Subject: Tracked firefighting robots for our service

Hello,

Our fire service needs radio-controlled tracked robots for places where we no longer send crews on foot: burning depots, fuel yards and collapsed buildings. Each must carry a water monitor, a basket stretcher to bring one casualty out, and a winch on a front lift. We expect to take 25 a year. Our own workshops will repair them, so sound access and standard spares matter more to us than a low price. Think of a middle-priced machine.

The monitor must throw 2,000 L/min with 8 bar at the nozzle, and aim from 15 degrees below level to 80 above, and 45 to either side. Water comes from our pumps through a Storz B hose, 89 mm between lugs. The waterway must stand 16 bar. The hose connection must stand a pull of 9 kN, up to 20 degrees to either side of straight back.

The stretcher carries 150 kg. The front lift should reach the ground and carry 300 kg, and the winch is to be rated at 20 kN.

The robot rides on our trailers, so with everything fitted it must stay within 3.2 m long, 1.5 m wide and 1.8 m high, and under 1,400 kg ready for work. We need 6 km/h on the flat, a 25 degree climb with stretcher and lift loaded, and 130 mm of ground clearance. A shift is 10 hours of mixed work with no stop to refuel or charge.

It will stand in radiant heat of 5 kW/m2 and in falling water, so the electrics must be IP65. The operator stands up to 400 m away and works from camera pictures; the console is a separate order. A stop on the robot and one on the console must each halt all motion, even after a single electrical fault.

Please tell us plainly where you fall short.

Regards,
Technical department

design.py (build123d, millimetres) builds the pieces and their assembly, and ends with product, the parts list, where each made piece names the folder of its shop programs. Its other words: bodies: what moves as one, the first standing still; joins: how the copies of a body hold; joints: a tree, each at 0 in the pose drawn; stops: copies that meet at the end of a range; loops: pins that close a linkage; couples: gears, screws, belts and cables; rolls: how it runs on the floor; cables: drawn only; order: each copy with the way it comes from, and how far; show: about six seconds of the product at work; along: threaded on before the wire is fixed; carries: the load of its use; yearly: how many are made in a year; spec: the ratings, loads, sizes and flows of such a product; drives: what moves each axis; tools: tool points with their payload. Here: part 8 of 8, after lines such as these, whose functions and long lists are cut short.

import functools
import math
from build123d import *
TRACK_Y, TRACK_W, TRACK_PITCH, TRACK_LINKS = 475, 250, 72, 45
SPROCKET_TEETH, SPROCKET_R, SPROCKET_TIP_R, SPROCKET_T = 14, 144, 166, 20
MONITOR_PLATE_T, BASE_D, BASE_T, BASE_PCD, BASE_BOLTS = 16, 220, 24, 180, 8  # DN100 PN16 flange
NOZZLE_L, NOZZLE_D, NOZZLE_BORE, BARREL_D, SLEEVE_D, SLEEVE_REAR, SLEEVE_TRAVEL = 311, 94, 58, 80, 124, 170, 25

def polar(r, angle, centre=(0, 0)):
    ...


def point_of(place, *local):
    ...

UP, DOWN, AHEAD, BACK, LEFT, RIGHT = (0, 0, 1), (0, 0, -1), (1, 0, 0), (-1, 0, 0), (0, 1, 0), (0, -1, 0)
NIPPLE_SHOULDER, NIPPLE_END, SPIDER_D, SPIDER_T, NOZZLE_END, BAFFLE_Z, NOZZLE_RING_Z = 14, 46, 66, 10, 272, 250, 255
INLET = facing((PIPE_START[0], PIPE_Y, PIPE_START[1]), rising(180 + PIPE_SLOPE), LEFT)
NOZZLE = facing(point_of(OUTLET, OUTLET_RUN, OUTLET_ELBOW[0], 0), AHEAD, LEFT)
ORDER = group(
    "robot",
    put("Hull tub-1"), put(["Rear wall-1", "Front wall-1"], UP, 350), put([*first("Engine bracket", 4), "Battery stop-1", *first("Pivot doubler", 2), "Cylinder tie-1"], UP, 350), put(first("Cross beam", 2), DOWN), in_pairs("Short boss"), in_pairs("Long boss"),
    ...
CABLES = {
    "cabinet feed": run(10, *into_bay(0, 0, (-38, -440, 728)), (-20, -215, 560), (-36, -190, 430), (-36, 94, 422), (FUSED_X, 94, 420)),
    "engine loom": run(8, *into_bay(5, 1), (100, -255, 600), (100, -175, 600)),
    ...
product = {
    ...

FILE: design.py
    "carries": [{"on": ["Stretcher shell-1"], "newtons": 1500}],
    # Rails: 12 V, 70 Ah battery and 55 A alternator. From the fuse block on the plus pole: starter 150 A, glow plugs 30 A ("glow feed", fused in their relay), winch 200 A (200 A fuse), cabinet 35 A (40 A fuse).
    #   All returns meet at the isolator, in the minus lead; the hull has its own earth lead.
    #   In the cabinet: 12 V lamps (15 A fuse), three 12 V safe rails (7.5 A each, each through a contact of the safety relay), 12 V logic and video (5 A), 24 V 8 A from the converter (10 A), 5 V 1 A on each board.
    # Stop button ("stop button", "stop wires") and the receiver's stop contacts ("receiver stop"), in two channels -> safety relay -> "safe rails". When it drops,
    #   the pumps centre, the track brakes close, the fuel solenoid drops, the winch stops and the converter is switched off. It checks its own contacts and both channels,
    #   and closes again only on the console's start button. The controller reads each rail back, and feeds the relay through U18, so it can drop it too.
    # Every coil but that of the winch's second contactor hangs between the high and the low side of its own protected bridge. Both are open when it is off, so one wire that touches the hull or the supply moves nothing.
    #   Each bridge limits its current to 2.3 A, shuts off on a short and says so; the controller reads each current, and drops the relay if one flows unasked.
    # Four pump solenoids, 1.5 A -> control board U4 to U7 -> "pump loom"; lift, lower, brake and diverter valves, 1.5 A -> U8 to U11 -> "valve loom", and on by "diverter lead".
    # Fuel solenoid, starter relay, throttle actuator (0.8 A, pulsed) and glow relay -> U12 to U15; oil pressure, coolant temperature and speed -> sensor inputs; all by "engine loom".
    # Both tanks' senders -> "fuel sender", "oil sender", on by "valve loom" and "sender wires" -> sensor inputs.
    # The winch's second contactor, 0.8 A, hangs straight on a safe rail -> "winch control". The mirror contacts of both lie in series in the safety relay's reset loop,
    #   by "winch signal", "winch control", "winch wires" and "safe rails".
    # The winch's own contactor, in and out -> U16, U17 -> "winch control" and "winch signal"; its motor -> "winch plus", "winch feed" and "winch minus". Lamps and markers, 9.5 A -> Q1 -> "lamp loom".
    # Pan motor, 3.5 A -> driver board U4 -> "pan lead"; tilt motor and nozzle actuator -> U5, U6 -> "turret loom" and its junction box.
    #   Each encoder has a twisted pair for its clock and one for its data (SSI on RS-422) -> line transceivers U7, U8, by the same cables.
    #   The encoders are absolute and count without supply, so the controller knows both angles after a stop or a turn of the hand knobs.
    # Cameras, 1 A, "turret video" and "turret loom" to the monitor.
    # Receiver and both boards talk by CAN -> "bus". The fan is the engine's own.
    # The feed has its own 50 A plug. The turret's has 19 poles of 8 A: tilt motor 2, actuator 2, encoder 6, camera 3.
    #   The other plugs have 12 poles of 3 A: lamps take four each way, the pan motor two each way and its encoder six.
    "cables": list(CABLES.values()),
    "order": ORDER,
    "show": [{"move": {"roll": SPROCKET_TEETH * TRACK_PITCH, "right sprocket": 360, "left sprocket": 360, "lift": -7}, "seconds": 1.5}, {"move": {"pan": -70, "tilt": 45, "lift": 10}, "seconds": 1.5}, {"move": {"sleeve": -SLEEVE_TRAVEL, "pan": 25, "tilt": 65, "winch": 200}, "seconds": 1.5},
             {"move": {"sleeve": 0, "pan": 0, "tilt": 0, "lift": 0, "winch": 0}, "seconds": 1.5}],
    "spec": {"grams": 1150000, "size": [None, None, 1470], "volts": 12, "watts": 2800, "ip": 65,
             "mates": [["Inlet nipple-1", "G3"], ["Outlet nipple-1", "G2 1/2"], ["Monitor base-1", f"PCD {BASE_PCD}"]],
             "flows": [{"of": "water", "bar": 8, "in": list(point_of(INLET, 0, 0, 70)), "out": list(point_of(NOZZLE, 0, -36.5, NOZZLE_END + 7)), "bore": 5}],
             "loads": [{"in": "Inlet pipe-1", "bar": 16}, {"in": "Loop-1", "bar": 16}, {"on": "Nozzle body-1", "newtons": 1330, "way": list(BACK)}, {"on": "Tow eye-1", "newtons": 10000, "way": list(BACK)},
                       {"on": "Box floor-1", "newtons": 3000}, {"on": "Winch-1", "newtons": 20000, "way": list(AHEAD)},
                       {"on": "Hose coupling-1", "newtons": 9000, "way": [*(round(v, 3) for v in polar(1, 200)), 0]}]},
}
